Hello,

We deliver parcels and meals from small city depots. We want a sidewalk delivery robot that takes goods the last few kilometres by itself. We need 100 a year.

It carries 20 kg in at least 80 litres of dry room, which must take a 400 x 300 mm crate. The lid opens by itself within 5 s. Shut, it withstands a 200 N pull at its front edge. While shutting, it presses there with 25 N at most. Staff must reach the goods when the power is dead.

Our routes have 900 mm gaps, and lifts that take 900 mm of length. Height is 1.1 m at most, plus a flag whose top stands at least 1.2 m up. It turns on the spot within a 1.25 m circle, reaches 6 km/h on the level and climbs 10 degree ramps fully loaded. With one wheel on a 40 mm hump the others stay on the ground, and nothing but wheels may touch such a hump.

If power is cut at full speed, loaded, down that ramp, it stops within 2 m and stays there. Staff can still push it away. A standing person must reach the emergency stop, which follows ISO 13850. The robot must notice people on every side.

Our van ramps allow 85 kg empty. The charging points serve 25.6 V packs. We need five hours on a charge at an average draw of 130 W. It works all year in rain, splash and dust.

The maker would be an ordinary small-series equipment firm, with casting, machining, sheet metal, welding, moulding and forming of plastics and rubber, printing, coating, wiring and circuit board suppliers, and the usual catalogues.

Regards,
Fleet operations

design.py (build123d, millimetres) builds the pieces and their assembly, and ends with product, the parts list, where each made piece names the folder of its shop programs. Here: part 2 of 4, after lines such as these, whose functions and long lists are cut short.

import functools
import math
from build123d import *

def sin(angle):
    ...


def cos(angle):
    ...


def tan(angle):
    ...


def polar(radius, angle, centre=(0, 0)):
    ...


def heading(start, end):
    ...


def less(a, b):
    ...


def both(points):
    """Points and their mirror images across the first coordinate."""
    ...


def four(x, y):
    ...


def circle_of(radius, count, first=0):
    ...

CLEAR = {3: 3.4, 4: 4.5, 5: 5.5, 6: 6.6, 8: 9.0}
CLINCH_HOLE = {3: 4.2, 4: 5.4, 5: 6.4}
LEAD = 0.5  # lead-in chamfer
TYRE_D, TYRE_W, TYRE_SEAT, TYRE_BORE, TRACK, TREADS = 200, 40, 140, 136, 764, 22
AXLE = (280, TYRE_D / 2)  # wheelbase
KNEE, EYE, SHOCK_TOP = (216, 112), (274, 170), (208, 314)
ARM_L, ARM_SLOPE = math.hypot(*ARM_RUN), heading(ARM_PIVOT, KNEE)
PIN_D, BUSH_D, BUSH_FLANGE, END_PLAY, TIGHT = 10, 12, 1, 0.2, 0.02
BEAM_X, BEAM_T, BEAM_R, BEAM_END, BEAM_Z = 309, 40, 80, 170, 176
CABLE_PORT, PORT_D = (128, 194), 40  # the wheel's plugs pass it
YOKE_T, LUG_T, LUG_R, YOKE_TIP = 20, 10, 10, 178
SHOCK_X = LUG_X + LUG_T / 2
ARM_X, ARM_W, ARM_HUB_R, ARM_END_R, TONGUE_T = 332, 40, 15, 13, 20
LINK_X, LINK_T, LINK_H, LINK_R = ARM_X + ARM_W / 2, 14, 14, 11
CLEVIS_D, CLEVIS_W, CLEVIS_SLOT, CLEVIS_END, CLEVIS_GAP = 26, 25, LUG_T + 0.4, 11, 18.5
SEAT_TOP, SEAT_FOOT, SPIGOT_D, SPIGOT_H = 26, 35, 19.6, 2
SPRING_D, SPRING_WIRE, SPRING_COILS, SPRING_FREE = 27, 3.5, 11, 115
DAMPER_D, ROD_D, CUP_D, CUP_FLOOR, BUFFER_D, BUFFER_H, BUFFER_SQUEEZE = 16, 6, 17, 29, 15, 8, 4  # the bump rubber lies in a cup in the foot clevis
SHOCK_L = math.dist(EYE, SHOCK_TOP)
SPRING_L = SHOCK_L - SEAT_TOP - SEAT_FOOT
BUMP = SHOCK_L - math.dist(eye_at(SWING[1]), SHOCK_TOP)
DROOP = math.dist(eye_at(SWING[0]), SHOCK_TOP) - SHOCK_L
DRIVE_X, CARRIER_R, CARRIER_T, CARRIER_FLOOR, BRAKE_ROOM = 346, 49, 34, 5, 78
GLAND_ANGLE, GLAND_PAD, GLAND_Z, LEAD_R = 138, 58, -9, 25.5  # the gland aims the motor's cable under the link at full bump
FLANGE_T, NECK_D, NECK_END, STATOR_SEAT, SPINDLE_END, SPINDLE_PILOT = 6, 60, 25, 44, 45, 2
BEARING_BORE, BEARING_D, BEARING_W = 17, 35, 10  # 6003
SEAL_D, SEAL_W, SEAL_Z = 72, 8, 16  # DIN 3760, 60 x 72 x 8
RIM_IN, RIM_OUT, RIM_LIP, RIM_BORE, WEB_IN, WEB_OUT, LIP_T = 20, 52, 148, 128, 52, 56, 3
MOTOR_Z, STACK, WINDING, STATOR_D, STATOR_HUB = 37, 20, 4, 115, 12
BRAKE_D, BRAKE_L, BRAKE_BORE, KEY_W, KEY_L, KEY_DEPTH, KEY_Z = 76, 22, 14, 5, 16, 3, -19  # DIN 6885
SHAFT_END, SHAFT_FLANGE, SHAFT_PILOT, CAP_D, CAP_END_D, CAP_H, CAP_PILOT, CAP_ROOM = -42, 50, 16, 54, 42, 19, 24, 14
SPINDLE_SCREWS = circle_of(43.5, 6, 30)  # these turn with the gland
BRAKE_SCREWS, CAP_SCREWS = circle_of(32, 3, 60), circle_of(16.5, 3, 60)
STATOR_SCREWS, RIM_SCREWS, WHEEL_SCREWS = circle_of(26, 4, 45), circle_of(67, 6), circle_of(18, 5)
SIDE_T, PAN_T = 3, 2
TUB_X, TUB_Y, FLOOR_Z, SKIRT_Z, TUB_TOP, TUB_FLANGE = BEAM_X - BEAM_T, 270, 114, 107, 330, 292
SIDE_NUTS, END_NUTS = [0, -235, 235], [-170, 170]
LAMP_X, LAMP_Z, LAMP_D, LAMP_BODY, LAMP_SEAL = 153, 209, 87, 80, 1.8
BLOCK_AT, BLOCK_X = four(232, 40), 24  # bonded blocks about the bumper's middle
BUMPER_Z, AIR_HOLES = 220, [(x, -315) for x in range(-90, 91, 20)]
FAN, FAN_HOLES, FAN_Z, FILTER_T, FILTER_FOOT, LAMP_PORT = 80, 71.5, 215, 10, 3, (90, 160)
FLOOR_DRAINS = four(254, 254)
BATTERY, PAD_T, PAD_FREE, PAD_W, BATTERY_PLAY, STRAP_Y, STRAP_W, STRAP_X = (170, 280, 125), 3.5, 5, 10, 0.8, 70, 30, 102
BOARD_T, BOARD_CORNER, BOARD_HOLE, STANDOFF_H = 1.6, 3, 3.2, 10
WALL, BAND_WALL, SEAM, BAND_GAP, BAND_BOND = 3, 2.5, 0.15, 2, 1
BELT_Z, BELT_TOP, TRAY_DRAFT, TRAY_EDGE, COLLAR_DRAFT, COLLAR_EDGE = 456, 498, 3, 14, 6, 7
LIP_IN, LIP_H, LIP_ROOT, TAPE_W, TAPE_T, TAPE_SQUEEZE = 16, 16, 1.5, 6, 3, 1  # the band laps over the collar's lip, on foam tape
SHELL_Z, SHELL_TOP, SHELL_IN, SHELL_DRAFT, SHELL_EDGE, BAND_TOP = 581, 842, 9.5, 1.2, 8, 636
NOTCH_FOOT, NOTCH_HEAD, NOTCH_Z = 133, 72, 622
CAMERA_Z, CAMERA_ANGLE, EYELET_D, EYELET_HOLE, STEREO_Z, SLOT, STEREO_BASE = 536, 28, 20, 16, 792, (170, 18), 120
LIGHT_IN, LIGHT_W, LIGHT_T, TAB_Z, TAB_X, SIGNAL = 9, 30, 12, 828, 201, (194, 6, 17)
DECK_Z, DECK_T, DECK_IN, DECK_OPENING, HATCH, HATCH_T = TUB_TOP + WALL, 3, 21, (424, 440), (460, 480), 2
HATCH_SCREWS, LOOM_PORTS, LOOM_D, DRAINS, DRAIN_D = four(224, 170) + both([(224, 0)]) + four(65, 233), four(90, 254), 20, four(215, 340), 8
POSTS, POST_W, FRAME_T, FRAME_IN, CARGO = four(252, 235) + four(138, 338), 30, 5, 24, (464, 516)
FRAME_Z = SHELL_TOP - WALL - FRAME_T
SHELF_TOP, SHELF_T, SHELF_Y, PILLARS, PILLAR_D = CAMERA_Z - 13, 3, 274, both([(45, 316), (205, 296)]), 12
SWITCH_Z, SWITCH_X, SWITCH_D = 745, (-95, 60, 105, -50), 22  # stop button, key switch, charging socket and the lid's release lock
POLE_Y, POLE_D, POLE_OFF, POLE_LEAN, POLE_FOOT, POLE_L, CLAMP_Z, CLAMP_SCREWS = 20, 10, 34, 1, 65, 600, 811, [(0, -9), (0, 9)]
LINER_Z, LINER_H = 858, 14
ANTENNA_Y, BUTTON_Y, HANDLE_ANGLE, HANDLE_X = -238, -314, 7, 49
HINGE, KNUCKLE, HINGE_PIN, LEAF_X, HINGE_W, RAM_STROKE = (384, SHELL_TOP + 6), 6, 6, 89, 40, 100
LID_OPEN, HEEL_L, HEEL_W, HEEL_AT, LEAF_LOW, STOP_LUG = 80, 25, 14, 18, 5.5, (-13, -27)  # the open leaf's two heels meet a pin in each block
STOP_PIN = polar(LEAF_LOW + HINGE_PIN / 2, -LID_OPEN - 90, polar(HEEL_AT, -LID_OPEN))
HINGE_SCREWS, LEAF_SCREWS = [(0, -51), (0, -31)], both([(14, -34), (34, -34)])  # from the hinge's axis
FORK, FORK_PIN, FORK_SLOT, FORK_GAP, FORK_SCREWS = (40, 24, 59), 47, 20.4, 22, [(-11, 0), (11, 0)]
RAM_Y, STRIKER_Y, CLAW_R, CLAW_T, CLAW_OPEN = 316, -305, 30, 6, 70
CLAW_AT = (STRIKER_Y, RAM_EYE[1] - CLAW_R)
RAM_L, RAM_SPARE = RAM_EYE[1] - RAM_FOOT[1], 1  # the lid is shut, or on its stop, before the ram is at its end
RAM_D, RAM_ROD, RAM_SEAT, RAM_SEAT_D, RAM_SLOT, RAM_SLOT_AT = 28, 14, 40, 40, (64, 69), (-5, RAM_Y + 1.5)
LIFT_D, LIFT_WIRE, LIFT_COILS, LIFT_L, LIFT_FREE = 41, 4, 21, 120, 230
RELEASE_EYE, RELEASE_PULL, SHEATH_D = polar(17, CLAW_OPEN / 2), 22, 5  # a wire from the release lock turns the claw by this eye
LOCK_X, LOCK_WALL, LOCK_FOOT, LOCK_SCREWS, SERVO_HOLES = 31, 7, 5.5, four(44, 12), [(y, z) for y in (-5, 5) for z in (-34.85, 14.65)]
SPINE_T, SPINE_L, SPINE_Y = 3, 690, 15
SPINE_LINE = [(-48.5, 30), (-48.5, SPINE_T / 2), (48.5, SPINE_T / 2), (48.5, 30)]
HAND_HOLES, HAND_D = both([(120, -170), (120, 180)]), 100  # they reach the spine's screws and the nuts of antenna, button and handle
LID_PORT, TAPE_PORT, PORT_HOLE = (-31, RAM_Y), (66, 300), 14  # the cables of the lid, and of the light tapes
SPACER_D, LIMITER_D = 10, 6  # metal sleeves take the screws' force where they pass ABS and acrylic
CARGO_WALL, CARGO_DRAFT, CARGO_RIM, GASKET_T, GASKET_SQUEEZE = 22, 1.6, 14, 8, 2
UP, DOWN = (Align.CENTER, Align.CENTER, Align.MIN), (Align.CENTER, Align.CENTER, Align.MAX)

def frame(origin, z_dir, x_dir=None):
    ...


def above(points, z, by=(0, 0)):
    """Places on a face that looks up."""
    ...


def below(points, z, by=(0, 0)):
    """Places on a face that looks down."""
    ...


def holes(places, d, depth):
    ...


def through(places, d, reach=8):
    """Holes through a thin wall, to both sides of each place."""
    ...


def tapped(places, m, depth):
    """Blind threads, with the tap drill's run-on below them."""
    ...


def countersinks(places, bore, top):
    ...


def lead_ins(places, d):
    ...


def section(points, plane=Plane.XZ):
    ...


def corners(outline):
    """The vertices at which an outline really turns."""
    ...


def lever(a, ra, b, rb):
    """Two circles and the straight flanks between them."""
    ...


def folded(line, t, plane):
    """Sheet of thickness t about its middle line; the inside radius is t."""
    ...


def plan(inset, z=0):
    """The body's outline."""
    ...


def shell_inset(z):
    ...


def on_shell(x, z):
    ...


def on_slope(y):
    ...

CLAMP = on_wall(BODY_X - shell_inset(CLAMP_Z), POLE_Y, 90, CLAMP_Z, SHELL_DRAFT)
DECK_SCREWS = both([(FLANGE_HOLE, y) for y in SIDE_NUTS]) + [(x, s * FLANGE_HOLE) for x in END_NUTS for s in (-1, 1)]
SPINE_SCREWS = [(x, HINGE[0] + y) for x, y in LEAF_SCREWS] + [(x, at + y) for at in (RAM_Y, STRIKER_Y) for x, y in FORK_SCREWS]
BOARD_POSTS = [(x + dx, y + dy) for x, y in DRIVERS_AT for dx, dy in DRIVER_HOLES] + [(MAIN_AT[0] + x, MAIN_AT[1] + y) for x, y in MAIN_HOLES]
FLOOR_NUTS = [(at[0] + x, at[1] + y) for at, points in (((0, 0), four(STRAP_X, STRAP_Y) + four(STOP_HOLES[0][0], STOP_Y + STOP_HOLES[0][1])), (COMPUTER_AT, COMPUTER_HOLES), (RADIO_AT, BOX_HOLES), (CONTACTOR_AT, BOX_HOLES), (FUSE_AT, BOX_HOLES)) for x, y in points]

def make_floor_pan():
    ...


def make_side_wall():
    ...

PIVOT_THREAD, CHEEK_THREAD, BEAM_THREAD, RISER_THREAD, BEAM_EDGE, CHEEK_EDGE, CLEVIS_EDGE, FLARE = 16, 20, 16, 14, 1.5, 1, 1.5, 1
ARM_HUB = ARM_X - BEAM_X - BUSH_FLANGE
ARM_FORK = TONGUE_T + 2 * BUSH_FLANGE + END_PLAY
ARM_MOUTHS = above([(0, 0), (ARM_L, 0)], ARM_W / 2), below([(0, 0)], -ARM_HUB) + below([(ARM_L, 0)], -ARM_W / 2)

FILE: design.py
def arm_openings():
    """The fork for the carrier's tongue, flared at its tips, and two windows. The knee's bushes sit in the fork's cheeks, 30 apart."""
    tip, half = ARM_L + ARM_END_R, ARM_FORK / 2
    with BuildSketch(Plane.XZ) as sketch:
        with Locations((ARM_L + 10, 0)):
            RectangleRounded(60, ARM_FORK, 6.5)
        flare = [(tip - 3, -half), (tip, -half - FLARE), (tip + 27, -half - FLARE)]
        Polygon(*flare, *[(x, -z) for x, z in flare[::-1]], align=None)
        with Locations((ARM_L / 2 - 35, 0), (ARM_L / 2 + 27, 0)):
            RectangleRounded(56, ARM_W - 14, 8)
    return sketch.sketch


def make_lower_arm():
    with BuildPart() as part:
        extrude(lever((0, 0), ARM_HUB_R, (ARM_L, 0), ARM_END_R), amount=ARM_W / 2, both=True)
        with Locations((0, 0, -ARM_HUB)):
            Cylinder(ARM_HUB_R - 3, ARM_HUB - ARM_W / 2, align=UP)
        extrude(arm_openings(), amount=ARM_W, both=True, mode=Mode.SUBTRACT)
        through([Pos(0, 0, 0), Pos(ARM_L, 0, 0)], BUSH_D, ARM_W)
        lead_ins(ARM_MOUTHS[0] + ARM_MOUTHS[1], BUSH_D)
    return part.part


LINK_HUB = LINK_X - BEAM_X - YOKE_T - BUSH_FLANGE
LINK_MOUTHS = above([(0, 0), (ARM_L, 0)], 0), below([(0, 0)], -LINK_HUB) + below([(ARM_L, 0)], -LINK_T)


def make_upper_link():
    with BuildPart() as part:
        with BuildSketch() as outline:
            with Locations((0, 0), (ARM_L, 0)):
                Circle(LINK_R)
            with Locations((ARM_L / 2, 0)):
                Rectangle(ARM_L, LINK_H)
            fillet(corners(outline), 12)
        extrude(amount=-LINK_T)
        Cylinder(LINK_R, LINK_HUB, align=DOWN)
        holes(LINK_MOUTHS[0], BUSH_D, LINK_HUB)
        lead_ins(LINK_MOUTHS[0] + LINK_MOUTHS[1], BUSH_D)
    return part.part


def across(half, y=0, z=0):
    """The two mouths of a bore along x."""
    return [frame((s * half, y, z), (s, 0, 0)) for s in (1, -1)]


def clevis_features(seat, width, m):
    """Slot, pin hole, spring spigot and the damper's thread. The pin lies along x at z = 0."""
    half = CLEVIS_SLOT / 2
    slot = [(half + FLARE, -CLEVIS_END), (half, FLARE - CLEVIS_END), (half, CLEVIS_GAP)]
    with Locations((0, 0, seat)):
        Cylinder(SPIGOT_D / 2, SPIGOT_H, align=UP)
    extrude(section(slot + [(-x, z) for x, z in slot[::-1]]), amount=width, both=True, mode=Mode.SUBTRACT)
    through([Rot(0, 90, 0)], PIN_D, width)
    lead_ins(across(width / 2), PIN_D)
    holes([Pos(0, 0, seat + SPIGOT_H)], m, seat + SPIGOT_H)


def make_top_clevis():
    with BuildPart() as part:
        with Locations((0, 0, -CLEVIS_END)):
            Cylinder(CLEVIS_D / 2, CLEVIS_END + SEAT_TOP, align=UP)
        chamfer(part.edges().sort_by(Axis.Z)[0], CLEVIS_EDGE)
        clevis_features(SEAT_TOP, CLEVIS_D, 8)
    return part.part


def make_foot_clevis():
    with BuildPart() as part:
        with BuildSketch(Plane.XY.offset(-CLEVIS_END)):
            RectangleRounded(CLEVIS_W, CLEVIS_W, 3)
        extrude(amount=CLEVIS_END + SEAT_FOOT)
        clevis_features(SEAT_FOOT, CLEVIS_W, ROD_D)
        holes([Pos(0, 0, SEAT_FOOT + SPIGOT_H)], CUP_D, SEAT_FOOT + SPIGOT_H - CUP_FLOOR)
    return part.part


def make_coil(d, wire, length):
    with BuildPart() as part:
        Cylinder(d / 2, length, align=UP)
        Cylinder(d / 2 - wire, length, align=UP, mode=Mode.SUBTRACT)
    return part.part


def make_spring():
    return make_coil(SPRING_D, SPRING_WIRE, SPRING_L)


EYE_NUT_X = SHOCK_X - CLEVIS_D / 2 - END_PLAY / 2
EYE_PIN_L, TOP_PIN_L = LINK_X + END_PLAY - EYE_NUT_X, CLEVIS_D + END_PLAY
PIN_HEAD, PIN_HEAD_H, PIN_THREAD, PIN_PLAY = 14, 3, 9, 0.04


def pin_profile(length):
    """From the thread's end to the head; z = 0 is the shoulder that the dome nut seats on."""
    r = (PIN_D - PIN_PLAY) / 2
    return [(3.2, -PIN_THREAD), (4, 0.8 - PIN_THREAD), (4, -2.5), (3.1, -2.5), (3.1, 0), (r - 0.3, 0), (r, 0.3), (r, length)]


def make_pin(length):
    with BuildPart() as part:
        revolve(section([(0, -PIN_THREAD), *pin_profile(length), (0, length)]), Axis.Z)
        with BuildSketch(Plane.XY.offset(length)):
            RegularPolygon(PIN_HEAD / 2, 6, major_radius=False)
        extrude(amount=PIN_HEAD_H)
    return part.part


def make_eye_pin():
    return make_pin(EYE_PIN_L)


def make_top_pin():
    return make_pin(TOP_PIN_L)


# ---- Wheel drive. z runs outboard along the axle.

GLAND_THREAD, SPINDLE_SINK, CHEEK_SINK, CAP_SINK = 19, (7.5, 4.5), (14, 8.5), (6, 3.5)
CHANNEL, GROOVE, GROOVE_DEEP, BRAKE_SINK = (25, 10.4), (0, 7), 3, 9
CARRIER_BORES = [(less(KNEE, AXLE), PIN_D - TIGHT, ARM_X - DRIVE_X, TONGUE_T), (less(EYE, AXLE), PIN_D, SHOCK_X - DRIVE_X, LUG_T)]
GLAND_SEAT = Rot(0, 0, GLAND_ANGLE) * Pos(GLAND_PAD, 0, GLAND_Z) * Rot(0, 90, 0)


def carrier_drum():
    """The round housing, drawn out to a flat pad for the gland."""
    corner = math.degrees(math.atan2(10, GLAND_PAD))
    touch = corner + math.degrees(math.acos(CARRIER_R / math.hypot(10, GLAND_PAD)))
    with BuildSketch() as sketch:
        with BuildLine():
            ThreePointArc(polar(CARRIER_R, touch), (-CARRIER_R, 0), polar(CARRIER_R, -touch))
            Polyline(polar(CARRIER_R, -touch), (GLAND_PAD, -10), (GLAND_PAD, 10), polar(CARRIER_R, touch))
        make_face()
    return sketch.sketch.rotate(Axis.Z, GLAND_ANGLE)


def lead_way(inner, width):
    """A channel from that radius out to the gland."""
    return lever((inner, 0), width / 2, (41, 0), width / 2).rotate(Axis.Z, GLAND_ANGLE)


def make_carrier():
    """x points away from the robot's middle and y up."""
    knee, eye, turn = less(KNEE, AXLE), less(EYE, AXLE), Rot(0, 0, GLAND_ANGLE)
    floor = CARRIER_FLOOR - CARRIER_T
    with BuildPart() as part:
        extrude(carrier_drum(), amount=CARRIER_T, dir=(0, 0, -1))
        for ear, x, t in ((lever((-32, 0), 17, knee, ARM_END_R), ARM_X, TONGUE_T), (lever((8, 28), 20, eye, LUG_R), SHOCK_X, LUG_T)):
            with BuildSketch(Plane.XY.offset(x - DRIVE_X)) as outline:
                Circle(CARRIER_R - 1)
                add(carrier_drum())
                before = corners(outline)
                add(ear)
                fillet([v for v in corners(outline) if all(v.distance_to(old) > 0.1 for old in before)], 6.5)
            extrude(amount=t / 2, both=True)
        holes([turn], BRAKE_ROOM, -floor)
        with BuildSketch():  # the leads' way past the brake
            add(lead_way(*CHANNEL))
        extrude(amount=-floor, dir=(0, 0, -1), mode=Mode.SUBTRACT)
        with BuildSketch(Plane.XY.offset(floor)):  # the encoder lead's groove under it
            add(lead_way(*GROOVE))
        extrude(amount=GROOVE_DEEP, dir=(0, 0, -1), mode=Mode.SUBTRACT)
        holes([turn], CAP_PILOT, CARRIER_T)
        lead_ins([turn], BRAKE_ROOM)
        lead_ins(below([(0, 0)], -CARRIER_T), CAP_PILOT)
        for at, d, middle, t in CARRIER_BORES:
            holes(above([at], 0), d, CARRIER_T)
            lead_ins(above([at], middle + t / 2) + below([at], middle - t / 2), d)
        for points, d, depth in ((SPINDLE_SCREWS, CLEAR[4], CARRIER_T), (SPINDLE_SCREWS, *SPINDLE_SINK), (BRAKE_SCREWS, CLEAR[4], CARRIER_FLOOR), (CAP_SCREWS, 3, CARRIER_FLOOR)):
            holes([turn * place for place in below(points, -CARRIER_T)], d, depth)
        countersinks([turn * place for place in below(BRAKE_SCREWS, -CARRIER_T)], CLEAR[4], BRAKE_SINK)
        holes([GLAND_SEAT], 12, GLAND_THREAD)
    return part.part


def make_mirrored_carrier():
    with BuildPart() as part:
        add(mirror(make_carrier(), Plane.XZ, mode=Mode.PRIVATE))
    return part.part


PILOT_R, NOTCH_DEEP, LEAD_HOLE, STATOR_THREAD, RIM_THREAD = BRAKE_ROOM / 2 - 0.03, 5, 6, 10, 9
SPINDLE_OUT = [(PILOT_R - LEAD, -SPINDLE_PILOT), (PILOT_R, LEAD - SPINDLE_PILOT), (PILOT_R, 0), (CARRIER_R, 0), (CARRIER_R, FLANGE_T - 1), (CARRIER_R - 1, FLANGE_T), (NECK_D / 2 + 4, FLANGE_T),
               (NECK_D / 2, SEAL_Z - 3), (NECK_D / 2, NECK_END - 1), (NECK_D / 2 - LEAD, NECK_END), (STATOR_SEAT / 2 - 0.02, NECK_END), (STATOR_SEAT / 2 - 0.02, NECK_END + STATOR_HUB),
               (STATOR_SEAT / 2 - 0.5, NECK_END + STATOR_HUB + 1), (STATOR_SEAT / 2 - 0.5, SPINDLE_END - LEAD), (STATOR_SEAT / 2 - 1, SPINDLE_END)]
SEAT_R = BEARING_D / 2 + 0.005  # H7: the outer rings stand still under the load and slide in, so no press goes through the balls
SPINDLE_IN = [(BEARING_D / 2 + LEAD, -SPINDLE_PILOT), (SEAT_R, LEAD - SPINDLE_PILOT), (SEAT_R, BEARING_W - SPINDLE_PILOT), (15, BEARING_W - SPINDLE_PILOT),
              (15, SPINDLE_END - BEARING_W), (SEAT_R, SPINDLE_END - BEARING_W), (SEAT_R, SPINDLE_END - LEAD), (BEARING_D / 2 + LEAD, SPINDLE_END)]


def lead_notch():
    """Room for the motor lead's bend."""
    return Pos(0, 0, -SPINDLE_PILOT) * lever((LEAD_R, 0), 3.5, (BRAKE_ROOM / 2, 0), 3.5)


def make_spindle():
    with BuildPart() as part:
        revolve(section(SPINDLE_OUT + SPINDLE_IN[::-1]), Axis.Z)
        holes(above(SPINDLE_SCREWS, FLANGE_T), 4, FLANGE_T)
        tapped(above(STATOR_SCREWS, NECK_END), 4, STATOR_THREAD)
        holes([Pos(LEAD_R, 0, NECK_END)], LEAD_HOLE, NECK_END + SPINDLE_PILOT)
        extrude(lead_notch(), amount=NOTCH_DEEP, dir=(0, 0, 1), mode=Mode.SUBTRACT)
    return part.part


RIM_OUTSIDE = [(TYRE_SEAT / 2 - 1, RIM_IN), (TYRE_SEAT / 2, RIM_IN + 1), (TYRE_SEAT / 2, RIM_OUT), (RIM_LIP / 2, RIM_OUT), (RIM_LIP / 2, RIM_OUT + LIP_T - 1), (RIM_LIP / 2 - 1, RIM_OUT + LIP_T)]
RIM_DISH = [(RIM_BORE / 2, RIM_OUT + LIP_T), (RIM_BORE / 2 - 4, WEB_OUT), (SHAFT_PILOT / 2, WEB_OUT)]
RIM_INSIDE = [(RIM_BORE / 2 + LEAD, RIM_IN), (RIM_BORE / 2, RIM_IN + LEAD), (RIM_BORE / 2, MOTOR_Z + STACK / 2), (RIM_BORE / 2 - 2, MOTOR_Z + STACK / 2), (RIM_BORE / 2 - 2, WEB_IN), (SHAFT_PILOT / 2, WEB_IN)]


def make_rim():
    with BuildPart() as part:
        revolve(section(RIM_OUTSIDE + RIM_DISH + RIM_INSIDE[::-1]), Axis.Z)
        tapped(below(RIM_SCREWS, RIM_IN), 3, RIM_THREAD)
        holes(above(WHEEL_SCREWS, WEB_OUT), CLEAR[5], WEB_OUT - WEB_IN)
    return part.part


COVER_INBOARD = [(SEAL_D / 2 + 5, SEAL_Z), (SEAL_D / 2 + 6, RIM_IN - LIP_T), (RIM_LIP / 2 - 1, RIM_IN - LIP_T), (RIM_LIP / 2, RIM_IN - LIP_T + 1)]
COVER_OUTBOARD = [(RIM_LIP / 2, RIM_IN), (RIM_BORE / 2 - 0.04, RIM_IN), (RIM_BORE / 2 - 0.04, RIM_IN + 1), (RIM_BORE / 2 - LEAD, RIM_IN + 1.5), (SEAL_D / 2 + 5, RIM_IN + 1.5), (SEAL_D / 2 + 3, SEAL_Z + SEAL_W)]
COVER_BORE = [(SEAL_D / 2 + LEAD, SEAL_Z), (SEAL_D / 2, SEAL_Z + LEAD), (SEAL_D / 2, SEAL_Z + SEAL_W)]


def make_rim_cover():
    with BuildPart() as part:
        revolve(section(COVER_INBOARD + COVER_OUTBOARD + COVER_BORE[::-1]), Axis.Z)
        holes(above(RIM_SCREWS, RIM_IN), CLEAR[3], LIP_T)
    return part.part


JOURNAL_R, HUB_SEAT_R = BEARING_BORE / 2 + 0.005, BRAKE_BORE / 2 - 0.015  # k5 and g6
SHAFT_LONG = [(4.5, SHAFT_END), (5, SHAFT_END + LEAD), (5, -CARRIER_T), (HUB_SEAT_R - 1, -CARRIER_T), (HUB_SEAT_R, 1 - CARRIER_T), (HUB_SEAT_R, -7), (JOURNAL_R - 1, -7), (JOURNAL_R, -6),
              (JOURNAL_R, SPINDLE_END), (11, SPINDLE_END), (11, SPINDLE_END + 1), (SHAFT_FLANGE / 2 - LEAD, SPINDLE_END + 1), (SHAFT_FLANGE / 2, SPINDLE_END + 1 + LEAD)]
SHAFT_SHORT = [(SHAFT_FLANGE / 2, WEB_IN), (SHAFT_PILOT / 2 - 0.02, WEB_IN), (SHAFT_PILOT / 2 - 0.02, WEB_OUT - LEAD), (SHAFT_PILOT / 2 - LEAD, WEB_OUT)]
CLIP_GROOVE, CLIP_W, MAGNET = 16.2, 1.1, (6, 3)  # DIN 471, 17 x 1
MANDREL_THREAD = 10  # M6 for a mandrel that lengthens the pilot, and keeps the magnets off the stator as the rim goes on or off
SPACER_BORE, SPACER_OUT, SPACER_L = BEARING_BORE + 0.2, 22, SPINDLE_END + SPINDLE_PILOT - 2 * BEARING_W


def keyway():
    with BuildSketch(Plane.YZ.offset(BRAKE_BORE / 2 - KEY_DEPTH)) as sketch:
        with Locations((0, KEY_Z)):
            SlotOverall(KEY_L, KEY_W - TIGHT, rotation=90)  # P9
    return sketch.sketch


def make_wheel_shaft():
    with BuildPart() as part:
        revolve(section([(0, SHAFT_END), *SHAFT_LONG, *SHAFT_SHORT, (0, WEB_OUT)]), Axis.Z)
        revolve(section([(r, z - SPINDLE_PILOT) for r, z in ((CLIP_GROOVE / 2, 0), (CLIP_GROOVE / 2, -CLIP_W), (10, -CLIP_W), (10, 0))]), Axis.Z, mode=Mode.SUBTRACT)
        extrude(keyway(), amount=KEY_W, mode=Mode.SUBTRACT)
        holes(above(WHEEL_SCREWS, WEB_IN), 5, WEB_IN - SPINDLE_END - 1)
        holes(below([(0, 0)], SHAFT_END), *MAGNET)
        tapped([Pos(0, 0, WEB_OUT)], 6, MANDREL_THREAD)
    return part.part


def make_bearing_spacer():
    """Between the inner rings: the second bearing is pressed home against it."""
    with BuildPart() as part:
        Cylinder(SPACER_OUT / 2, SPACER_L, align=UP)
        holes([Pos(0, 0, SPACER_L)], SPACER_BORE, SPACER_L)
    return part.part


CAP_OUTSIDE = [(CAP_PILOT / 2 - LEAD, -1.5), (CAP_PILOT / 2 - 0.03, -1), (CAP_PILOT / 2 - 0.03, 0), (CAP_D / 2, 0), (CAP_D / 2, 1.5), (CAP_END_D / 2, 11), (CAP_END_D / 2, CAP_H - 1), (CAP_END_D / 2 - 1, CAP_H)]
CAP_BORE = 20


def make_encoder_cap():
    with BuildPart() as part:
        revolve(section([(0, -1.5), *CAP_OUTSIDE, (0, CAP_H)]), Axis.Z)
        holes(below([(0, 0)], -1.5), CAP_BORE, CAP_ROOM + 1.5)
        holes(above(CAP_SCREWS, CAP_H), CLEAR[3], CAP_H)
        holes(above(CAP_SCREWS, CAP_H), *CAP_SINK)
    return part.part


# ---- Lid fittings

FORK_BORE, FORK_THREAD = frame((FORK[0] / 2, 0, FORK_PIN), (1, 0, 0)), 14


def fork_slot():
    with BuildSketch(Plane.XZ) as sketch:
        with Locations((0, FORK_PIN - FORK_GAP + 22)):
            RectangleRounded(FORK_SLOT, 44, 5.5)
        flare = [(FORK_SLOT / 2, FORK[2] - 3), (FORK_SLOT / 2 + FLARE, FORK[2]), (FORK_SLOT / 2 + FLARE, FORK[2] + 10)]
        Polygon(*flare, *[(-x, z) for x, z in flare[::-1]], align=None)
    return sketch.sketch


def make_fork():
    """The ram's foot, the lid's lever and the striker. The pin, a shoulder screw, lies along x."""
    with BuildPart() as part:
        with BuildSketch(Plane.YZ) as side:
            Rectangle(*FORK[1:], align=(Align.CENTER, Align.MIN))
            fillet(side.vertices().group_by(Axis.Y)[-1], FORK[1] / 2 - 1)
        extrude(amount=FORK[0] / 2, both=True)
        extrude(fork_slot(), amount=FORK[1], both=True, mode=Mode.SUBTRACT)
        holes([FORK_BORE], 6, FORK[0] / 2)
        holes([FORK_BORE], 5, FORK[0])
        lead_ins([FORK_BORE], 6)
        tapped(below(FORK_SCREWS, 0), 5, FORK_THREAD)
    return part.part


BLOCK_BORES = [across(HINGE_W / 2), across(HINGE_W / 2, *STOP_PIN)]


def make_hinge_block():
    """The hinge's axis is x. A lug behind the shell holds the stop pin. Both pins are pressed in flush."""
    with BuildPart() as part:
        with BuildSketch(Plane.YZ):
            Polygon((KNUCKLE, KNUCKLE), (-60, KNUCKLE), (-60, -KNUCKLE), (STOP_LUG[0], -KNUCKLE), STOP_LUG, (KNUCKLE, STOP_LUG[1]), align=None)
            fillet(vertices().group_by(Axis.X)[-1], KNUCKLE - 1)
        extrude(amount=HINGE_W / 2, both=True)
        for mouths in BLOCK_BORES:
            holes(mouths[:1], HINGE_PIN - TIGHT, HINGE_W)
            lead_ins(mouths, HINGE_PIN - TIGHT)
        holes(above(HINGE_SCREWS, KNUCKLE), CLEAR[5], 2 * KNUCKLE)
    return part.part


LEAF_PAD, LEAF_BORE, LEAF_ENDS = LINER_Z - HINGE[1], (8, 16), across(LEAF_X)


def make_hinge_leaf():
    with BuildPart() as part:
        with BuildSketch(Plane.YZ):
            Polygon((HEEL_L, -LEAF_LOW), (HEEL_L, KNUCKLE), (-20, KNUCKLE), (-20, LEAF_PAD), (-48, LEAF_PAD), (-48, -LEAF_LOW), align=None)
            fillet(vertices().group_by(Axis.X)[-1], KNUCKLE - 1)
        extrude(amount=LEAF_X, both=True)
        with BuildSketch():
            with Locations((0, KNUCKLE + HEEL_L)):
                RectangleRounded(2 * (LEAF_X - HEEL_W), 2 * HEEL_L, 8.5)
        extrude(amount=LEAF_PAD, both=True, mode=Mode.SUBTRACT)
        holes(LEAF_ENDS, *LEAF_BORE)
        lead_ins(LEAF_ENDS, LEAF_BORE[0])
        holes(above(LEAF_SCREWS, LEAF_PAD), 5, LEAF_PAD + KNUCKLE)
    return part.part


SLEEVE_Z, SLEEVE_TOP, SLEEVE_ROOM, SLEEVE_R, SLEEVE_BORE, NECK_BORE = RAM_SEAT + LIFT_L, RAM_L + 9, RAM_L - 20, 16.5, RAM_D + 0.6, RAM_ROD + 0.1
SLEEVE_LOW, SLEEVE_GUIDE = 80, 31.5  # a skirt guides the spring's middle, and stays on the ram's body at full stroke

SLEEVE_FOOT = [(SLEEVE_GUIDE / 2 - LEAD, SLEEVE_LOW), (SLEEVE_GUIDE / 2, SLEEVE_LOW + 2), (SLEEVE_GUIDE / 2, SLEEVE_Z - 6),
               (SLEEVE_R - 0.3, SLEEVE_Z - 4), (SLEEVE_R - 0.3, SLEEVE_Z), (RAM_SEAT_D / 2, SLEEVE_Z)]
SLEEVE_SIDE = [(RAM_SEAT_D / 2, SLEEVE_Z + 5), (SLEEVE_R, SLEEVE_Z + 5), (SLEEVE_R, SLEEVE_ROOM + 3), (SLEEVE_R - 2, SLEEVE_ROOM + 5), (10, SLEEVE_ROOM + 5), (10, SLEEVE_TOP - 1), (9, SLEEVE_TOP)]


def make_ram_sleeve():
    """Brings the lid spring's push up to the rod's pin, and keeps rain and fingers off the rod. Bonded on, it keeps the spring captive when the pin is out; z = 0 is the ram's foot"""
    inside = [(NECK_BORE / 2, SLEEVE_TOP), (NECK_BORE / 2, SLEEVE_ROOM), (SLEEVE_BORE / 2, SLEEVE_ROOM), (SLEEVE_BORE / 2, SLEEVE_LOW)]
    with BuildPart() as part:
        revolve(section(SLEEVE_FOOT + SLEEVE_SIDE + inside), Axis.Z)
        through(across(0, 0, RAM_L)[:1], 6.1, 12)
    return part.part


def make_lid_spring():
    return make_coil(LIFT_D, LIFT_WIRE, LIFT_L)


def make_lid_spine():
    with BuildPart() as part:
        extrude(folded(SPINE_LINE, SPINE_T, Plane.XZ), amount=SPINE_L / 2, both=True)
        holes(above(SPINE_SCREWS, SPINE_T, (0, -SPINE_Y)), CLEAR[5], SPINE_T)
        holes(above([LID_PORT], SPINE_T, (0, -SPINE_Y)), PORT_HOLE, SPINE_T)
    return part.part


CLAW_BORE, CLAW_FLAT, CLAW_PLAY, CLAW_HUB, CLAW_SEAT, CLAW_BACK = 10, 4.2, 0.2, 15, LOCK_X - BUSH_FLANGE - END_PLAY, 10.5 - LOCK_X - LOCK_WALL
RIB_X, RIB_T, RIB_BORE, LOCK_LOW = -CLAW_T / 2 - END_PLAY - BUSH_FLANGE, 8, 17, 54
HORN_HUB, HORN_W, HORN_DEEP, E_GROOVE = 8, 4, 4, (8, CLAW_T / 2 + 0.2, 1.1)  # DIN 6799, size 8


def make_lock_housing():
    """The claw's axis is x. Bushes in the rib and the wall at +x carry its shaft, so that a pull on the lid doesn't reach the servo."""
    top, outer = FRAME_Z - CLAW_AT[1], LOCK_X + LOCK_WALL
    with BuildPart() as part:
        with BuildSketch(Plane.XZ):
            with Locations((0, top)):
                Rectangle(2 * outer, top + LOCK_LOW, align=(Align.CENTER, Align.MAX))
                Rectangle(104, LOCK_FOOT, align=(Align.CENTER, Align.MAX))
                Rectangle(2 * LOCK_X, top + LOCK_LOW - 10, align=(Align.CENTER, Align.MAX), mode=Mode.SUBTRACT)
            with Locations((RIB_X, 14)):
                Rectangle(RIB_T, 60, align=(Align.MAX, Align.MAX))
        extrude(amount=20, both=True)
        guide = [(LOCK_X, top), (LOCK_X - 4, top), (FORK[0] / 2 + 0.5, top - 9), (FORK[0] / 2 + 0.5, top - 13), (LOCK_X, top - 13)]
        for sx, sy in four(1, 1):  # four ramps bring the striker to the middle within 0.5, from 7 to either side; its screw's head passes between them
            extrude(section([(sx * x, z) for x, z in guide], Plane.XZ.offset(sy * 20)), amount=12.5, dir=(0, sy, 0))
        holes(below([(0, RELEASE_EYE[0])], -LOCK_LOW), SHEATH_D + 0.4, 6)
        holes(below([(0, RELEASE_EYE[0])], -LOCK_LOW), 2.5, 10)
        with Locations((-LOCK_X, 0, -10.1)):
            Box(20, 20.6, 41, mode=Mode.SUBTRACT)
        holes([frame((-outer, y, z), (-1, 0, 0)) for y, z in SERVO_HOLES], 2.8, LOCK_WALL)
        holes([frame((outer, 0, 0), (1, 0, 0))], 10, LOCK_WALL)
        holes([frame((RIB_X, 0, 0), (1, 0, 0))], RIB_BORE, RIB_T)
        holes([frame((outer, 0, CLAW_R), (1, 0, 0))], 8.5, LOCK_WALL)  # the lid sensor faces the striker's head
        holes(above(LOCK_SCREWS, top), CLEAR[4], LOCK_FOOT)
    return part.part


CLAW_SHAFT = [(CLAW_HUB / 2, CLAW_BACK), (CLAW_HUB / 2, -CLAW_T / 2), (CLAW_BORE / 2, -CLAW_T / 2), (CLAW_BORE / 2, CLAW_SEAT), (3.97, CLAW_SEAT), (3.97, LOCK_X + 4.5), (3.5, LOCK_X + 5)]


def make_claw_shaft():
    """Its bore centres on the hub of the servo's horn, its slot takes the horn's two arms, and its flat turns the claw."""
    d, start, width = E_GROOVE
    with BuildPart() as part:
        revolve(section([(0, CLAW_BACK), *CLAW_SHAFT, (0, CLAW_SHAFT[-1][1])]), Axis.Z)
        revolve(section([(d / 2, start), (CLAW_BORE, start), (CLAW_BORE, start + width), (d / 2, start + width)]), Axis.Z, mode=Mode.SUBTRACT)
        with Locations((CLAW_FLAT, 0, -CLAW_T / 2)):
            Box(5, CLAW_BORE, 2 * LOCK_X, align=(Align.MIN, Align.CENTER, Align.MIN), mode=Mode.SUBTRACT)
        holes(below([(0, 0)], CLAW_BACK), HORN_HUB, HORN_DEEP)
        with Locations((0, 0, CLAW_BACK)):
            Box(20, HORN_W, HORN_DEEP, align=UP, mode=Mode.SUBTRACT)
    return part.part


def make_claw():
    """y points at the striker pin. A ramp draws the pin down by up to 5, on to an arc about the axis, on which a pull can't turn the claw."""
    hook, draw = CLAW_R + 3.2, 5
    with BuildPart() as part:
        with BuildSketch() as outline:
            Circle(11)
            with BuildLine():
                Polyline(polar(hook, 77), polar(11, 60), polar(11, 0), polar(hook + 9, 62))
                RadiusArc(polar(hook + 9, 62), polar(hook + 9, 100), -hook - 9)
                Polyline(polar(hook + 9, 100), polar(hook + draw + 5, 126), polar(hook + draw, 126), polar(hook, 100))
                RadiusArc(polar(hook, 100), polar(hook, 77), hook)
            make_face()
            fillet([v for v in corners(outline) if v.Y > 5], 2)
            with Locations(RELEASE_EYE):
                Circle(7)
                Circle(2.5, mode=Mode.SUBTRACT)
            with BuildSketch(mode=Mode.SUBTRACT):
                Circle((CLAW_BORE + CLAW_PLAY) / 2)
                split(bisect_by=Plane.YZ.offset(CLAW_FLAT + CLAW_PLAY / 2), keep=Keep.BOTTOM)
        extrude(amount=CLAW_T / 2, both=True)
    return part.part


# ---- Bought parts

HEAD = {"cap": {3: (5.5, 3), 4: (7, 4), 5: (8.5, 5), 6: (10, 6), 8: (13, 8)}, "button": {3: (5.7, 1.65), 4: (7.6, 2.2), 5: (9.5, 2.75), 6: (10.5, 3.3)}}


def hexagon(across, z=0):
    with BuildSketch(Plane.XY.offset(z)) as sketch:
        RegularPolygon(across / 2, 6, major_radius=False)
    return sketch.sketch


def discs(*rows):
    """Round steps along z: (diameter, from, to)."""
    for d, z0, z1 in rows:
        with Locations((0, 0, z0)):
            Cylinder(d / 2, z1 - z0, align=UP)


def make_cap_screw(m, length):
    d, k = HEAD["cap"][m]
    with BuildPart() as part:
        discs((m, -length, 0), (d, 0, k))
        extrude(hexagon(0.78 * m, k), amount=-0.55 * k, mode=Mode.SUBTRACT)
    return part.part


def make_button_screw(m, length):
    d, k = HEAD["button"][m]
    with BuildPart() as part:
        revolve(section([(0, -length), (m / 2, -length), (m / 2, 0), (d / 2, 0), (d / 2, 0.2 * k), (0.41 * d, 0.65 * k), (0.24 * d, k), (0, k)]), Axis.Z)
        extrude(hexagon(0.62 * m, k), amount=-0.7 * k, mode=Mode.SUBTRACT)
    return part.part


def make_sunk_screw(m, length):
    with BuildPart() as part:
        revolve(section([(0, -length), (m / 2, -length), (m / 2, -0.62 * m), (1.12 * m, 0), (0, 0)]), Axis.Z)
        extrude(hexagon(0.62 * m), amount=-0.45 * m, mode=Mode.SUBTRACT)
    return part.part


def make_tapping_screw(d, length):
    with BuildPart() as part:
        revolve(section([(0, -length), (d / 2, -length), (d / 2, 0), (0.95 * d, 0), (0.95 * d, 0.4 * d), (0.6 * d, 0.75 * d), (0, 0.75 * d)]), Axis.Z)
    return part.part


def make_shoulder_screw(d, length, m, thread, head, k):
    """ISO 7379; z = 0 is the shoulder's seat."""
    with BuildPart() as part:
        discs((m, -thread, 0), (d - 0.03, 0, length), (head, length, length + k))
        extrude(hexagon(d / 2, length + k), amount=-0.6 * k, mode=Mode.SUBTRACT)
    return part.part


def make_nut(m, across, height):
    with BuildPart() as part:
        extrude(hexagon(across), amount=height)
        holes([Pos(0, 0, height)], m, height)
    return part.part


def make_dome_nut():
    with BuildPart() as part:
        extrude(hexagon(13), amount=6.4)
        discs((12.3, 6.4, 9.8))
        with Locations((0, 0, 9.8)):
            Sphere(6.15, arc_size1=0, align=UP)
        holes(below([(0, 0)], 0), 8, 9.6)
    return part.part


def make_sleeve(bore, *rows):
    """Any bought ring, bush, pin or press nut."""
    with BuildPart() as part:
        discs(*rows)
        if bore:
            through([Pos(0, 0, 0)], bore, 100)
    return part.part


def make_bush(length):
    """A flanged plain bush for the 10 mm pins; z = 0 is the flange's seat. Tip, bore and flange are chamfered."""
    r, bore, c = BUSH_D / 2, (PIN_D + 0.02) / 2, 0.4
    with BuildPart() as part:
        revolve(section([(bore, -length), (r - c, -length), (r, 2 * c - length), (r, 0), (9, 0), (9, BUSH_FLANGE - c), (9 - 2 * c, BUSH_FLANGE), (bore + c, BUSH_FLANGE), (bore, BUSH_FLANGE - c)]), Axis.Z)
    return part.part


def make_split_gland():
    """Its halves close round a cable that has its plugs on."""
    with BuildPart() as part:
        extrude(hexagon(46), amount=8)
        discs((PORT_D, -11, 0), (42, 8, 16))
        through([Pos(0, 0, 0)], 7.2, 20)
    return part.part


def make_gland():
    with BuildPart() as part:
        extrude(hexagon(15), amount=3.5)
        discs((12, -8, 5.5), (16.7, 5.5, 17), (13.5, 17, 22))
        through([Pos(0, 0, 0)], 7.2, 22)
    return part.part


def make_grommet(d, t, neck=0):
    with BuildPart() as part:
        discs((d + 5, 0, 2), (d + 1.4, -t - 2, -t))
        fillet(part.edges(), 0.8)
        discs((d - 0.2, -t, 0))
        if neck:
            discs((d + 1, 2, neck))
        through([Pos(0, 0, 0)], 0.75 * d, 30)
        fillet(part.edges().filter_by(GeomType.CIRCLE).filter_by(lambda e: e.radius < 0.4 * d), 0.4)
    return part.part


def make_circlip():
    with BuildPart() as part:
        discs((20.4, 0, 1))
        through([Pos(0, 0, 0)], CLIP_GROOVE)
        with Locations((10, 0, 0)):
            Box(10, 2, 4, mode=Mode.SUBTRACT)
    return part.part


def make_e_clip():
    with BuildPart() as part:
        discs((16, 0, 1))
        through([Pos(0, 0, 0)], E_GROOVE[0])
        with Locations((0, 8, 0)):
            Box(6.5, 16, 4, mode=Mode.SUBTRACT)
    return part.part


def make_blanking_plug():
    with BuildPart() as part:
        discs((HAND_D + 7, 0, 2), (HAND_D - 0.2, -WALL, 0), (HAND_D + 1.6, -WALL - 2, -WALL))
        holes(below([(0, 0)], -WALL - 2), HAND_D - 5, WALL + 2)
    return part.part


def make_band_seal():
    """Round the collar's lip."""
    z = BELT_TOP + 5
    inset = LIP_IN + (z - BELT_TOP) * tan(TRAY_DRAFT)
    with BuildPart() as part:
        extrude(plan(inset - TAPE_T, z), amount=TAPE_W, dir=(0, 0, 1), taper=TRAY_DRAFT)
        extrude(plan(inset, z), amount=TAPE_W, dir=(0, 0, 1), taper=TRAY_DRAFT, mode=Mode.SUBTRACT)
    return part.part


def make_band_bond():
    """The polyurethane bed between band and shell."""
    z = NOTCH_Z + 1
    with BuildPart() as part:
        for inset, mode in ((WALL, Mode.ADD), (WALL + BAND_BOND, Mode.SUBTRACT)):
            extrude(plan(shell_inset(z) + inset, z), amount=BAND_TOP - 1 - z, dir=(0, 0, 1), taper=SHELL_DRAFT, mode=mode)
    return part.part


def ring_of(size, radius, start, end):
    """The strip that lies from start to end outside a rounded rectangle."""
    with BuildSketch() as sketch:
        for out, mode in ((end, Mode.ADD), (start, Mode.SUBTRACT)):
            RectangleRounded(size[0] + 2 * out, size[1] + 2 * out, radius + out, mode=mode)
    return sketch.sketch


def make_hatch_seal():
    with BuildPart() as part:
        extrude(ring_of(DECK_OPENING, 20, 0.5, 0.5 + TAPE_W), amount=TAPE_T, dir=(0, 0, 1))
    return part.part


def make_lid_gasket():
    """A hollow D: its 1.85 m push back with 75 N, which is 41 N at the claw and 0.4 N m at the servo."""
    skin = 1.2
    with BuildPart() as part:
        extrude(ring_of(CARGO, 46, -10, 0), amount=GASKET_T, dir=(0, 0, 1))
        fillet(part.edges().group_by(Axis.Z)[0], 4)
        with BuildPart(mode=Mode.SUBTRACT) as hollow:
            extrude(Pos(0, 0, skin) * ring_of(CARGO, 46, skin - 10, -skin), amount=GASKET_T - 2 * skin, dir=(0, 0, 1))
            fillet(hollow.edges().group_by(Axis.Z)[0], 4 - skin)
        holes([Pos(0, CARGO[1] / 2 - 5, GASKET_T)], 2, 2 * skin)  # its vent
    return part.part


def make_key():
    with BuildPart() as part:
        with BuildSketch():
            SlotOverall(KEY_L, KEY_W)
        extrude(amount=KEY_W)
    return part.part


def make_tyre():
    """A solid scooter tyre with a chevron tread, stretched 3% over the rim; z = 0 is its middle."""
    r, h, bead = TYRE_D / 2, TYRE_W / 2, (RIM_OUT - RIM_IN) / 2
    with BuildPart() as part:
        with BuildSketch(Plane.XZ) as profile:
            with BuildLine():
                Polyline((r - 12, h), (RIM_LIP / 2 + 4, h), (RIM_LIP / 2 + 0.5, bead), (TYRE_BORE / 2, bead), (TYRE_BORE / 2, -bead), (RIM_LIP / 2 + 0.5, -bead), (RIM_LIP / 2 + 4, -h), (r - 12, -h))
                ThreePointArc((r - 12, -h), (r, 0), (r - 12, h))
            make_face()
            fillet(profile.vertices().filter_by(lambda v: abs(v.X - r + 12) < 0.01), 12)
        revolve(axis=Axis.Z)
        with Locations(*[Rot(0, 0, (k + s / 4) * 360 / TREADS) * Pos(r + 0.8, 0, s * 11) * Rot(0, -s * 26, 0) * Rot(s * 38, 0, 0) for k in range(TREADS) for s in (1, -1)]):
            Box(10, 2.4, 25, mode=Mode.SUBTRACT)
    return part.part


def make_stator():
    """27 wound teeth on a spider; its lead leaves through the hub at +x."""
    z0, z1, hub = MOTOR_Z - STACK / 2, MOTOR_Z + STACK / 2, NECK_END + STATOR_HUB
    with BuildPart() as part:
        revolve(section([(STATOR_SEAT / 2, NECK_END), (31, NECK_END), (31, hub - 4), (38, hub - 4), (38, z0), (42, z0), (43, z0 - WINDING), (53, z0 - WINDING), (54, z0), (STATOR_D / 2, z0), (STATOR_D / 2, z1),
                         (54, z1), (53, z1 + WINDING), (43, z1 + WINDING), (42, z1), (38, z1), (38, hub), (STATOR_SEAT / 2, hub)]), Axis.Z)
        with Locations((0, 0, MOTOR_Z)), PolarLocations(52, 27):
            Box(19, 1.6, 40, mode=Mode.SUBTRACT)
        holes(above(STATOR_SCREWS, hub), CLEAR[4], STATOR_HUB)
        holes(below([(LEAD_R, 0)], NECK_END), 6, 6)
    return part.part


def make_rotor():
    """30 magnets in a steel ring."""
    with BuildPart() as part:
        discs((RIM_BORE - 0.06, MOTOR_Z - STACK / 2, MOTOR_Z + STACK / 2))
        through([Pos(0, 0, MOTOR_Z)], STATOR_D + 1.2, STACK)
        with Locations((0, 0, MOTOR_Z)), PolarLocations(STATOR_D / 2 + 1, 30):
            Box(4, 1.5, STACK, mode=Mode.SUBTRACT)
    return part.part


BRAKE_Z = CARRIER_FLOOR - CARRIER_T
BRAKE_DISCS, DISC_T = [BRAKE_Z + BRAKE_L - 1.6, BRAKE_Z + BRAKE_L - 5.6], 2.4  # four faces: 4 x 0.35 x 230 N x 25 mm = 8 N m


def make_brake_body():
    with BuildPart() as part:
        discs((BRAKE_D, BRAKE_Z, BRAKE_Z + BRAKE_L))
        through([Pos(0, 0, BRAKE_Z)], 26, BRAKE_L + 1)
        holes([Pos(0, 0, z + 0.1) for z in BRAKE_DISCS], 62, DISC_T + 0.2)
        holes(below(BRAKE_SCREWS, BRAKE_Z), 4, 9)
    return part.part


def make_brake_disc():
    with BuildPart() as part:
        discs((25, BRAKE_Z + 1, BRAKE_Z + BRAKE_L - 1), *[(60, z - DISC_T, z) for z in BRAKE_DISCS])
        through([Pos(0, 0, BRAKE_Z)], BRAKE_BORE, BRAKE_L)
        with Locations((BRAKE_BORE / 2, 0, KEY_Z)):
            Box(4.6, KEY_W, 2 * BRAKE_L, mode=Mode.SUBTRACT)
    return part.part


# Along the shock from its lower eye. The body is 30 longer than the stroke: guide and seal, piston, gas cell and end cap
DAMPER_TOP, DAMPER_FOOT, DAMPER_GUIDE, PISTON, ROD_THREAD = SHOCK_L - SEAT_TOP - SPIGOT_H, CUP_FLOOR + BUFFER_H - BUFFER_SQUEEZE + BUMP, 9, 5, 10


def make_damper_body():
    with BuildPart() as part:
        discs((DAMPER_D, DAMPER_FOOT, DAMPER_TOP), (8, DAMPER_TOP, DAMPER_TOP + 9))
        holes(below([(0, 0)], DAMPER_FOOT), ROD_D + 0.1, DAMPER_GUIDE)
        holes(below([(0, 0)], DAMPER_FOOT + DAMPER_GUIDE), DAMPER_D - 2, DROOP + PISTON + BUMP)
    return part.part


def make_damper_rod():
    piston = DAMPER_FOOT + DAMPER_GUIDE + DROOP
    with BuildPart() as part:
        discs((ROD_D, CUP_FLOOR - ROD_THREAD, piston), (DAMPER_D - 2.1, piston, piston + PISTON))
    return part.part


def make_ram_body():
    with BuildPart() as part:
        discs((RAM_SEAT_D, 20, RAM_SEAT), (LIFT_D - 2 * LIFT_WIRE - 0.6, RAM_SEAT, RAM_SEAT + 4), (RAM_D, RAM_SEAT, RAM_L - 22))
        Box(20, 20, 20, align=UP)
        with Locations(Rot(0, 90, 0)):
            Cylinder(10, 20)
            Cylinder(3.05, 20, mode=Mode.SUBTRACT)
        holes([Pos(0, 0, RAM_L - 22)], RAM_ROD + 0.1, 10)
        holes([Pos(0, 0, RAM_L - 32)], RAM_D - 5, RAM_STROKE + 8)
    return part.part


def make_ram_rod():
    nut = RAM_L - 40 - RAM_STROKE + RAM_SPARE
    with BuildPart() as part:
        discs((RAM_D - 5.2, nut, nut + 8), (RAM_ROD, nut + 8, SLEEVE_TOP))
        through(across(0, 0, RAM_L)[:1], 6.1)
    return part.part


RELEASE_L = 36


def make_release_barrel():
    """The key frees its core, which is then pulled out with the wire; z = 0 is the panel's face."""
    with BuildPart() as part:
        discs((28, 0, 4))
        chamfer(part.edges().sort_by(Axis.Z)[-1], 1.5)
        discs((SWITCH_D, -RELEASE_L, 0))
        holes([Pos(0, 0, 4)], 14.1, 8)
        holes([Pos(0, 0, -4)], 16, RELEASE_PULL + 4)
        holes(below([(0, 0)], -RELEASE_L), SHEATH_D + 0.2, 10)
    return part.part


def make_release_core():
    with BuildPart() as part:
        discs((14, -4 - RELEASE_PULL, 4), (15.9, -8 - RELEASE_PULL, -4 - RELEASE_PULL))
        with Locations((0, 0, 4)):
            Box(2.3, 7.8, 16, align=DOWN, mode=Mode.SUBTRACT)
    return part.part


def make_servo_case():
    """z = 0 is the underside of the ears."""
    with BuildPart() as part:
        with Locations((-10.1, 0, -26.7)):
            Box(40.4, 20, 36.7, align=UP)
        with Locations((-10.1, 0, 0)):
            Box(54.5, 20, 2.5, align=UP)
        discs((13, 10, 11.6))
        holes([Pos(0, 0, 11.6)], 6, 5)
        holes([Pos(z, y, 2.5) for y, z in SERVO_HOLES], 4.4, 2.5)
    return part.part


def make_servo_output():
    """The spline with its two-armed horn."""
    with BuildPart() as part:
        discs((5.9, 6.7, 12), (HORN_HUB - 0.06, 12, 16.9))
        with Locations((0, 0, 13.9)):
            Box(HORN_W - 0.08, 18, 3, align=UP)
    return part.part


def make_lamp():
    with BuildPart() as part:
        revolve(section([(0, -30), (30, -30), (LAMP_BODY / 2, -18), (LAMP_BODY / 2, 0), (LAMP_D / 2, 0), (LAMP_D / 2, 1.5), (LAMP_D / 2 - 1.5, 3), (LAMP_BODY / 2 - 1, 3), (LAMP_BODY / 2 - 2, 1.5), (0, 1.5)]), Axis.Z)
        with Locations(*above(circle_of(23.5, 6, 15) + [(0, 0)], 1.5)):
            Cone(11, 6, 2, align=UP)
    return part.part


def make_camera():
    with BuildPart() as part:
        Box(26, 26, 22)
        discs((16, 11, 23))
        holes([Pos(0, 0, 23)], 11, 1)
        holes([frame((x, -13, 0), (0, -1, 0)) for x in (-8, 8)], 3, 7)
    return part.part


def make_stereo_camera():
    """z = 0 is its mounting face."""
    with BuildPart() as part:
        with BuildSketch():
            SlotOverall(175, 30)
        extrude(amount=-30)
        Box(198, 12, 2, align=DOWN)
        with BuildSketch():
            SlotOverall(SLOT[0] - 0.6, SLOT[1] - 0.6)
        extrude(amount=8)
        holes(above(both([(STEREO_BASE / 2, 0)]), 8), 14, 1.5)
        holes(above(both([(94, 0)]), 0), 3.2, 2)
    return part.part


def make_scanner():
    with BuildPart() as part:
        Box(76, 14, 3, align=UP)
        discs((54, 0, 17), (50, 17, 38))
        holes(above(both([(33, 0)]), 3), 3.2, 3)
    return part.part


def make_signal_bar():
    with BuildPart() as part:
        with Locations((0, 1.5, 0)):
            Box(SIGNAL[0], SIGNAL[1] - 1.5, SIGNAL[2], align=(Align.CENTER, Align.MIN, Align.CENTER))
        with Locations(*[Pos(17 * (k - 4.5), 0, 0) for k in range(10)]):
            Box(8, 1.5, 11, align=(Align.CENTER, Align.MIN, Align.CENTER))
    return part.part


def make_light_tape():
    with BuildPart() as part:
        with BuildSketch():
            add(plan(LIGHT_IN + LIGHT_W))
            add(plan(LIGHT_IN + LIGHT_W + 2), mode=Mode.SUBTRACT)
            split(bisect_by=Plane.YZ.offset(150))
        extrude(amount=LIGHT_T - 1, dir=(0, 0, 1))
    return part.part


def make_panel_unit(d, height, edge, barrel):
    """A rounded head on an M22 barrel; z = 0 is the panel's face."""
    with BuildPart() as part:
        Cylinder(d / 2, height, align=UP)
        fillet(part.edges().sort_by(Axis.Z)[-1], edge)
        discs((SWITCH_D, -barrel, 0))
    return part.part


def make_antenna():
    """A dome on a narrow foot ring."""
    with BuildPart() as part:
        add(make_panel_unit(70, 17, 10, 14))
        discs((74, 0, 3))
    return part.part


def make_eyelet():
    """A clear window in a round rim, through the band in front of each camera."""
    with BuildPart() as part:
        discs((EYELET_HOLE - 0.2, -BAND_WALL, 0), (EYELET_D, 0, 1))
        holes([Pos(0, 0, 1)], EYELET_HOLE - 2, 0.8)
    return part.part


def make_stop_button():
    with BuildPart() as part:
        discs((40, 14, 26))
        fillet(part.edges().sort_by(Axis.Z)[-1], 7)
        discs((SWITCH_D, -40, 14), (30, 0, 8))
    return part.part


def make_handle_plate():
    with BuildPart() as part:
        with BuildSketch():
            RectangleRounded(118, 30, 6)
        extrude(amount=2)
        with Locations(*[Pos(s * 26, 0, 8) * Rot(0, 90, 0) for s in (1, -1)]):
            Cylinder(6.5, 16)
            Cylinder(3.1, 16, mode=Mode.SUBTRACT)
        holes(above(both([(HANDLE_X, 0)]), 2), CLEAR[4], 2)
    return part.part


def make_handle_bail():
    with BuildPart() as part:
        with BuildLine(Plane.XY.offset(8)) as path:
            FilletPolyline((14, 0), (39, 0), (39, -46), (-39, -46), (-39, 0), (-14, 0), radius=4.5)
        with BuildSketch(Plane((14, 0, 8), z_dir=(1, 0, 0))):
            Circle(3)
        sweep(path=path.wires()[0])
    return part.part


def make_pennant():
    with BuildPart() as part:
        extrude(section([(POLE_D / 2, 0), (200, 118), (POLE_D / 2, 236)]), amount=0.4, both=True)
        discs((POLE_D + 1.6, 0, 236))
        through([Pos(0, 0, 0)], POLE_D, 240)
    return part.part


TERMINAL, COMPUTER, RADIO, CONTACTOR, FUSE_BLOCK = (55, 118), (110, 130, 58), (72, 68, 26), (60, 50, 55), (70, 90, 36)


def make_battery():
    with BuildPart() as part:
        Box(*BATTERY, align=UP)
        fillet(part.edges(), 4)
        with Locations((0, 0, BATTERY[2])):  # a grip across a recess
            Box(110, 80, 28, align=DOWN, mode=Mode.SUBTRACT)
            Box(110, 20, 8, align=DOWN)
        with Locations(*above(both([TERMINAL]), BATTERY[2])):
            Cylinder(9, 8, align=UP)
    return part.part


def make_boxed_unit(size, screws, fins=0):
    """A housed module on a foot plate."""
    with BuildPart() as part:
        Box(*size, align=UP)
        Box(2 * max(x for x, _ in screws) + 12, 2 * max(y for _, y in screws) + 12, 3, align=UP)
        if fins:
            with Locations((0, 0, size[2])), GridLocations(size[0] / (fins + 1), 1, fins, 1):
                Box(6, size[1], 18, align=DOWN, mode=Mode.SUBTRACT)
        holes(above(screws, 3), CLEAR[4], 3)
    return part.part


def make_fan():
    with BuildPart() as part:
        with BuildSketch():
            RectangleRounded(FAN, FAN, 4)
            Circle(FAN / 2 - 2, mode=Mode.SUBTRACT)
            Circle(16)
            with PolarLocations(27, 7):
                Rectangle(24, 5, rotation=12)
        extrude(amount=25)
        holes(above(four(FAN_HOLES / 2, FAN_HOLES / 2), 25), CLEAR[4], 25)
    return part.part


def make_air_filter():
    """A louvre with a filter mat behind it."""
    screws = above(four(FAN_HOLES / 2, FAN_HOLES / 2), FILTER_T)
    with BuildPart() as part:
        with BuildSketch():
            RectangleRounded(FAN + 6, FAN + 6, 5)
            with GridLocations(1, 9, 1, 7):
                SlotOverall(60, 6, mode=Mode.SUBTRACT)
        extrude(amount=FILTER_T)
        holes(screws, CLEAR[4], FILTER_T)
        holes(screws, 8.5, FILTER_T - FILTER_FOOT)
    return part.part


def make_fan_guard():
    with BuildPart() as part:
        with BuildSketch():
            for r in (38, 31, 24, 17, 10):
                Circle(r + 0.8)
                Circle(r - 0.8, mode=Mode.SUBTRACT)
            with PolarLocations(0, 2, 45, 180):
                Rectangle(FAN_HOLES / cos(45), 1.6)
            with GridLocations(FAN_HOLES, FAN_HOLES, 2, 2):
                Circle(4)
                Circle(CLEAR[4] / 2, mode=Mode.SUBTRACT)
        extrude(amount=1.6)
    return part.part


# ---- Places. A corner is (side along x, end along y).

CORNERS = [(1, -1), (-1, -1), (-1, 1), (1, 1)]
CORNER_NAMES = ["front right", "front left", "rear left", "rear right"]


def point(corner, x, at):
    return [corner[0] * x, corner[1] * at[0], at[1]]


def way(corner, angle):
    return [0, corner[1] * cos(angle), sin(angle)]


def spot(corner, x, at, angle=0, out=1):
    """z points outboard (out = -1: inboard), and x at that angle above the line from the robot's middle to its end."""
    return frame(point(corner, x, at), (corner[0] * out, 0, 0), way(corner, angle))


def each(x, at, angle=0, out=1):
    return [spot(corner, x, at, angle, out) for corner in CORNERS]


def on_each(places, *inner):
    return [place * spot_on for place in places for spot_on in inner]


FLIP = Rot(180, 0, 0)
SHOCK_ANGLE = heading(EYE, SHOCK_TOP)
HUBS = each(DRIVE_X, AXLE, GLAND_ANGLE)
CAPS = each(DRIVE_X - CARRIER_T, AXLE, GLAND_ANGLE, -1)
SHOCKS = [frame(point(c, SHOCK_X, EYE), way(c, SHOCK_ANGLE), (1, 0, 0)) for c in CORNERS]
SIDES = [frame((s * BEAM_X, 0, 0), (s, 0, 0), (0, s, 0)) for s in (1, -1)]
ENDS = [Pos(0, 0, 0), Rot(0, 0, 180)]
FORKS = [Pos(0, RAM_Y, SHELF_TOP), Pos(0, RAM_Y, LINER_Z) * FLIP, Pos(0, STRIKER_Y, LINER_Z) * FLIP]
SHELVES = on_each(ENDS, Pos(0, 0, SHELF_TOP - SHELF_T))
BEZEL, LOCK, AXIS = on_shell(0, STEREO_Z), Pos(0, *CLAW_AT), frame((0, 0, 0), (1, 0, 0), (0, 1, 0))
SERVO = LOCK * frame((-LOCK_X - LOCK_WALL - 2.5, 0, 0), (1, 0, 0), (0, 0, 1))
SENSOR, SENSOR_L = LOCK * AXIS * Pos(0, CLAW_R, FORK[0] / 2 + 5.5), 30  # its nuts set it 1 from the striker's head
POLE = CLAMP * Pos(0, 0, POLE_OFF) * Rot(-90 - POLE_LEAN, 0, 0) * Pos(0, 0, -POLE_FOOT)
FAN_FOOT = frame((0, PAN_T - TUB_Y, FAN_Z), (0, 1, 0), (1, 0, 0))
FILTERS = on_each(ENDS, frame((0, -TUB_Y, FAN_Z), (0, -1, 0), (1, 0, 0)))
FAN_SCREWS = four(FAN_HOLES / 2, FAN_HOLES / 2)
LID_UNITS = [on_slope(ANTENNA_Y), on_slope(BUTTON_Y)]
BOARD_Z = FLOOR_Z - PAN_T + STANDOFF_H
BLOCK_PLACES = on_each(ENDS, *[frame((x, -TUB_Y, BUMPER_Z + z), (0, 1, 0)) for x, z in BLOCK_AT])

if __name__ == "__main__":
    bush, clinch_4, clinch_5 = make_bush(9), make_sleeve(4, (5.4, -0.9, 0), (7.9, 0, 2)), make_sleeve(5, (6.4, -0.9, 0), (8.7, 0, 2))
    m5x12, m5x16, m6x16, m4x8 = make_button_screw(5, 12), make_button_screw(5, 16), make_button_screw(6, 16), make_button_screw(4, 8)
    lamp, gland, insert, nut_4 = make_lamp(), make_gland(), make_sleeve(5, (6, -8, 0)), make_nut(4, 7, 5)
    spacer, hinge_pin = make_sleeve(5.3, (SPACER_D, 0, WALL)), make_sleeve(0, (HINGE_PIN, 0, 50))

    def copies(piece, places):
        return [place * piece for place in places]

    assembly = Compound(children=[
        make_floor_pan(),  # Floor pan-1
        *copies(make_side_wall(), ENDS),  # Side wall
        *copies(make_sleeve(3, (CLINCH_HOLE[3], 0, STANDOFF_H)), above(BOARD_POSTS, FLOOR_Z - PAN_T)),  # Standoff
        *copies(clinch_4, below(FLOOR_NUTS, FLOOR_Z - PAN_T)),  # Floor nut
        *copies(clinch_5, [below([p], TUB_TOP - (PAN_T if p[0] in END_NUTS else SIDE_T))[0] for p in DECK_SCREWS]),  # Flange nut
        *copies(make_split_gland(), each(TUB_X - SIDE_T, CABLE_PORT, out=-1)),  # Tub gland
        *copies(make_nut(PORT_D, 46, 6), each(TUB_X, CABLE_PORT)),  # Gland nut
        *copies(make_grommet(DRAIN_D, PAN_T, 5), below(FLOOR_DRAINS, FLOOR_Z - PAN_T)),  # Floor drain
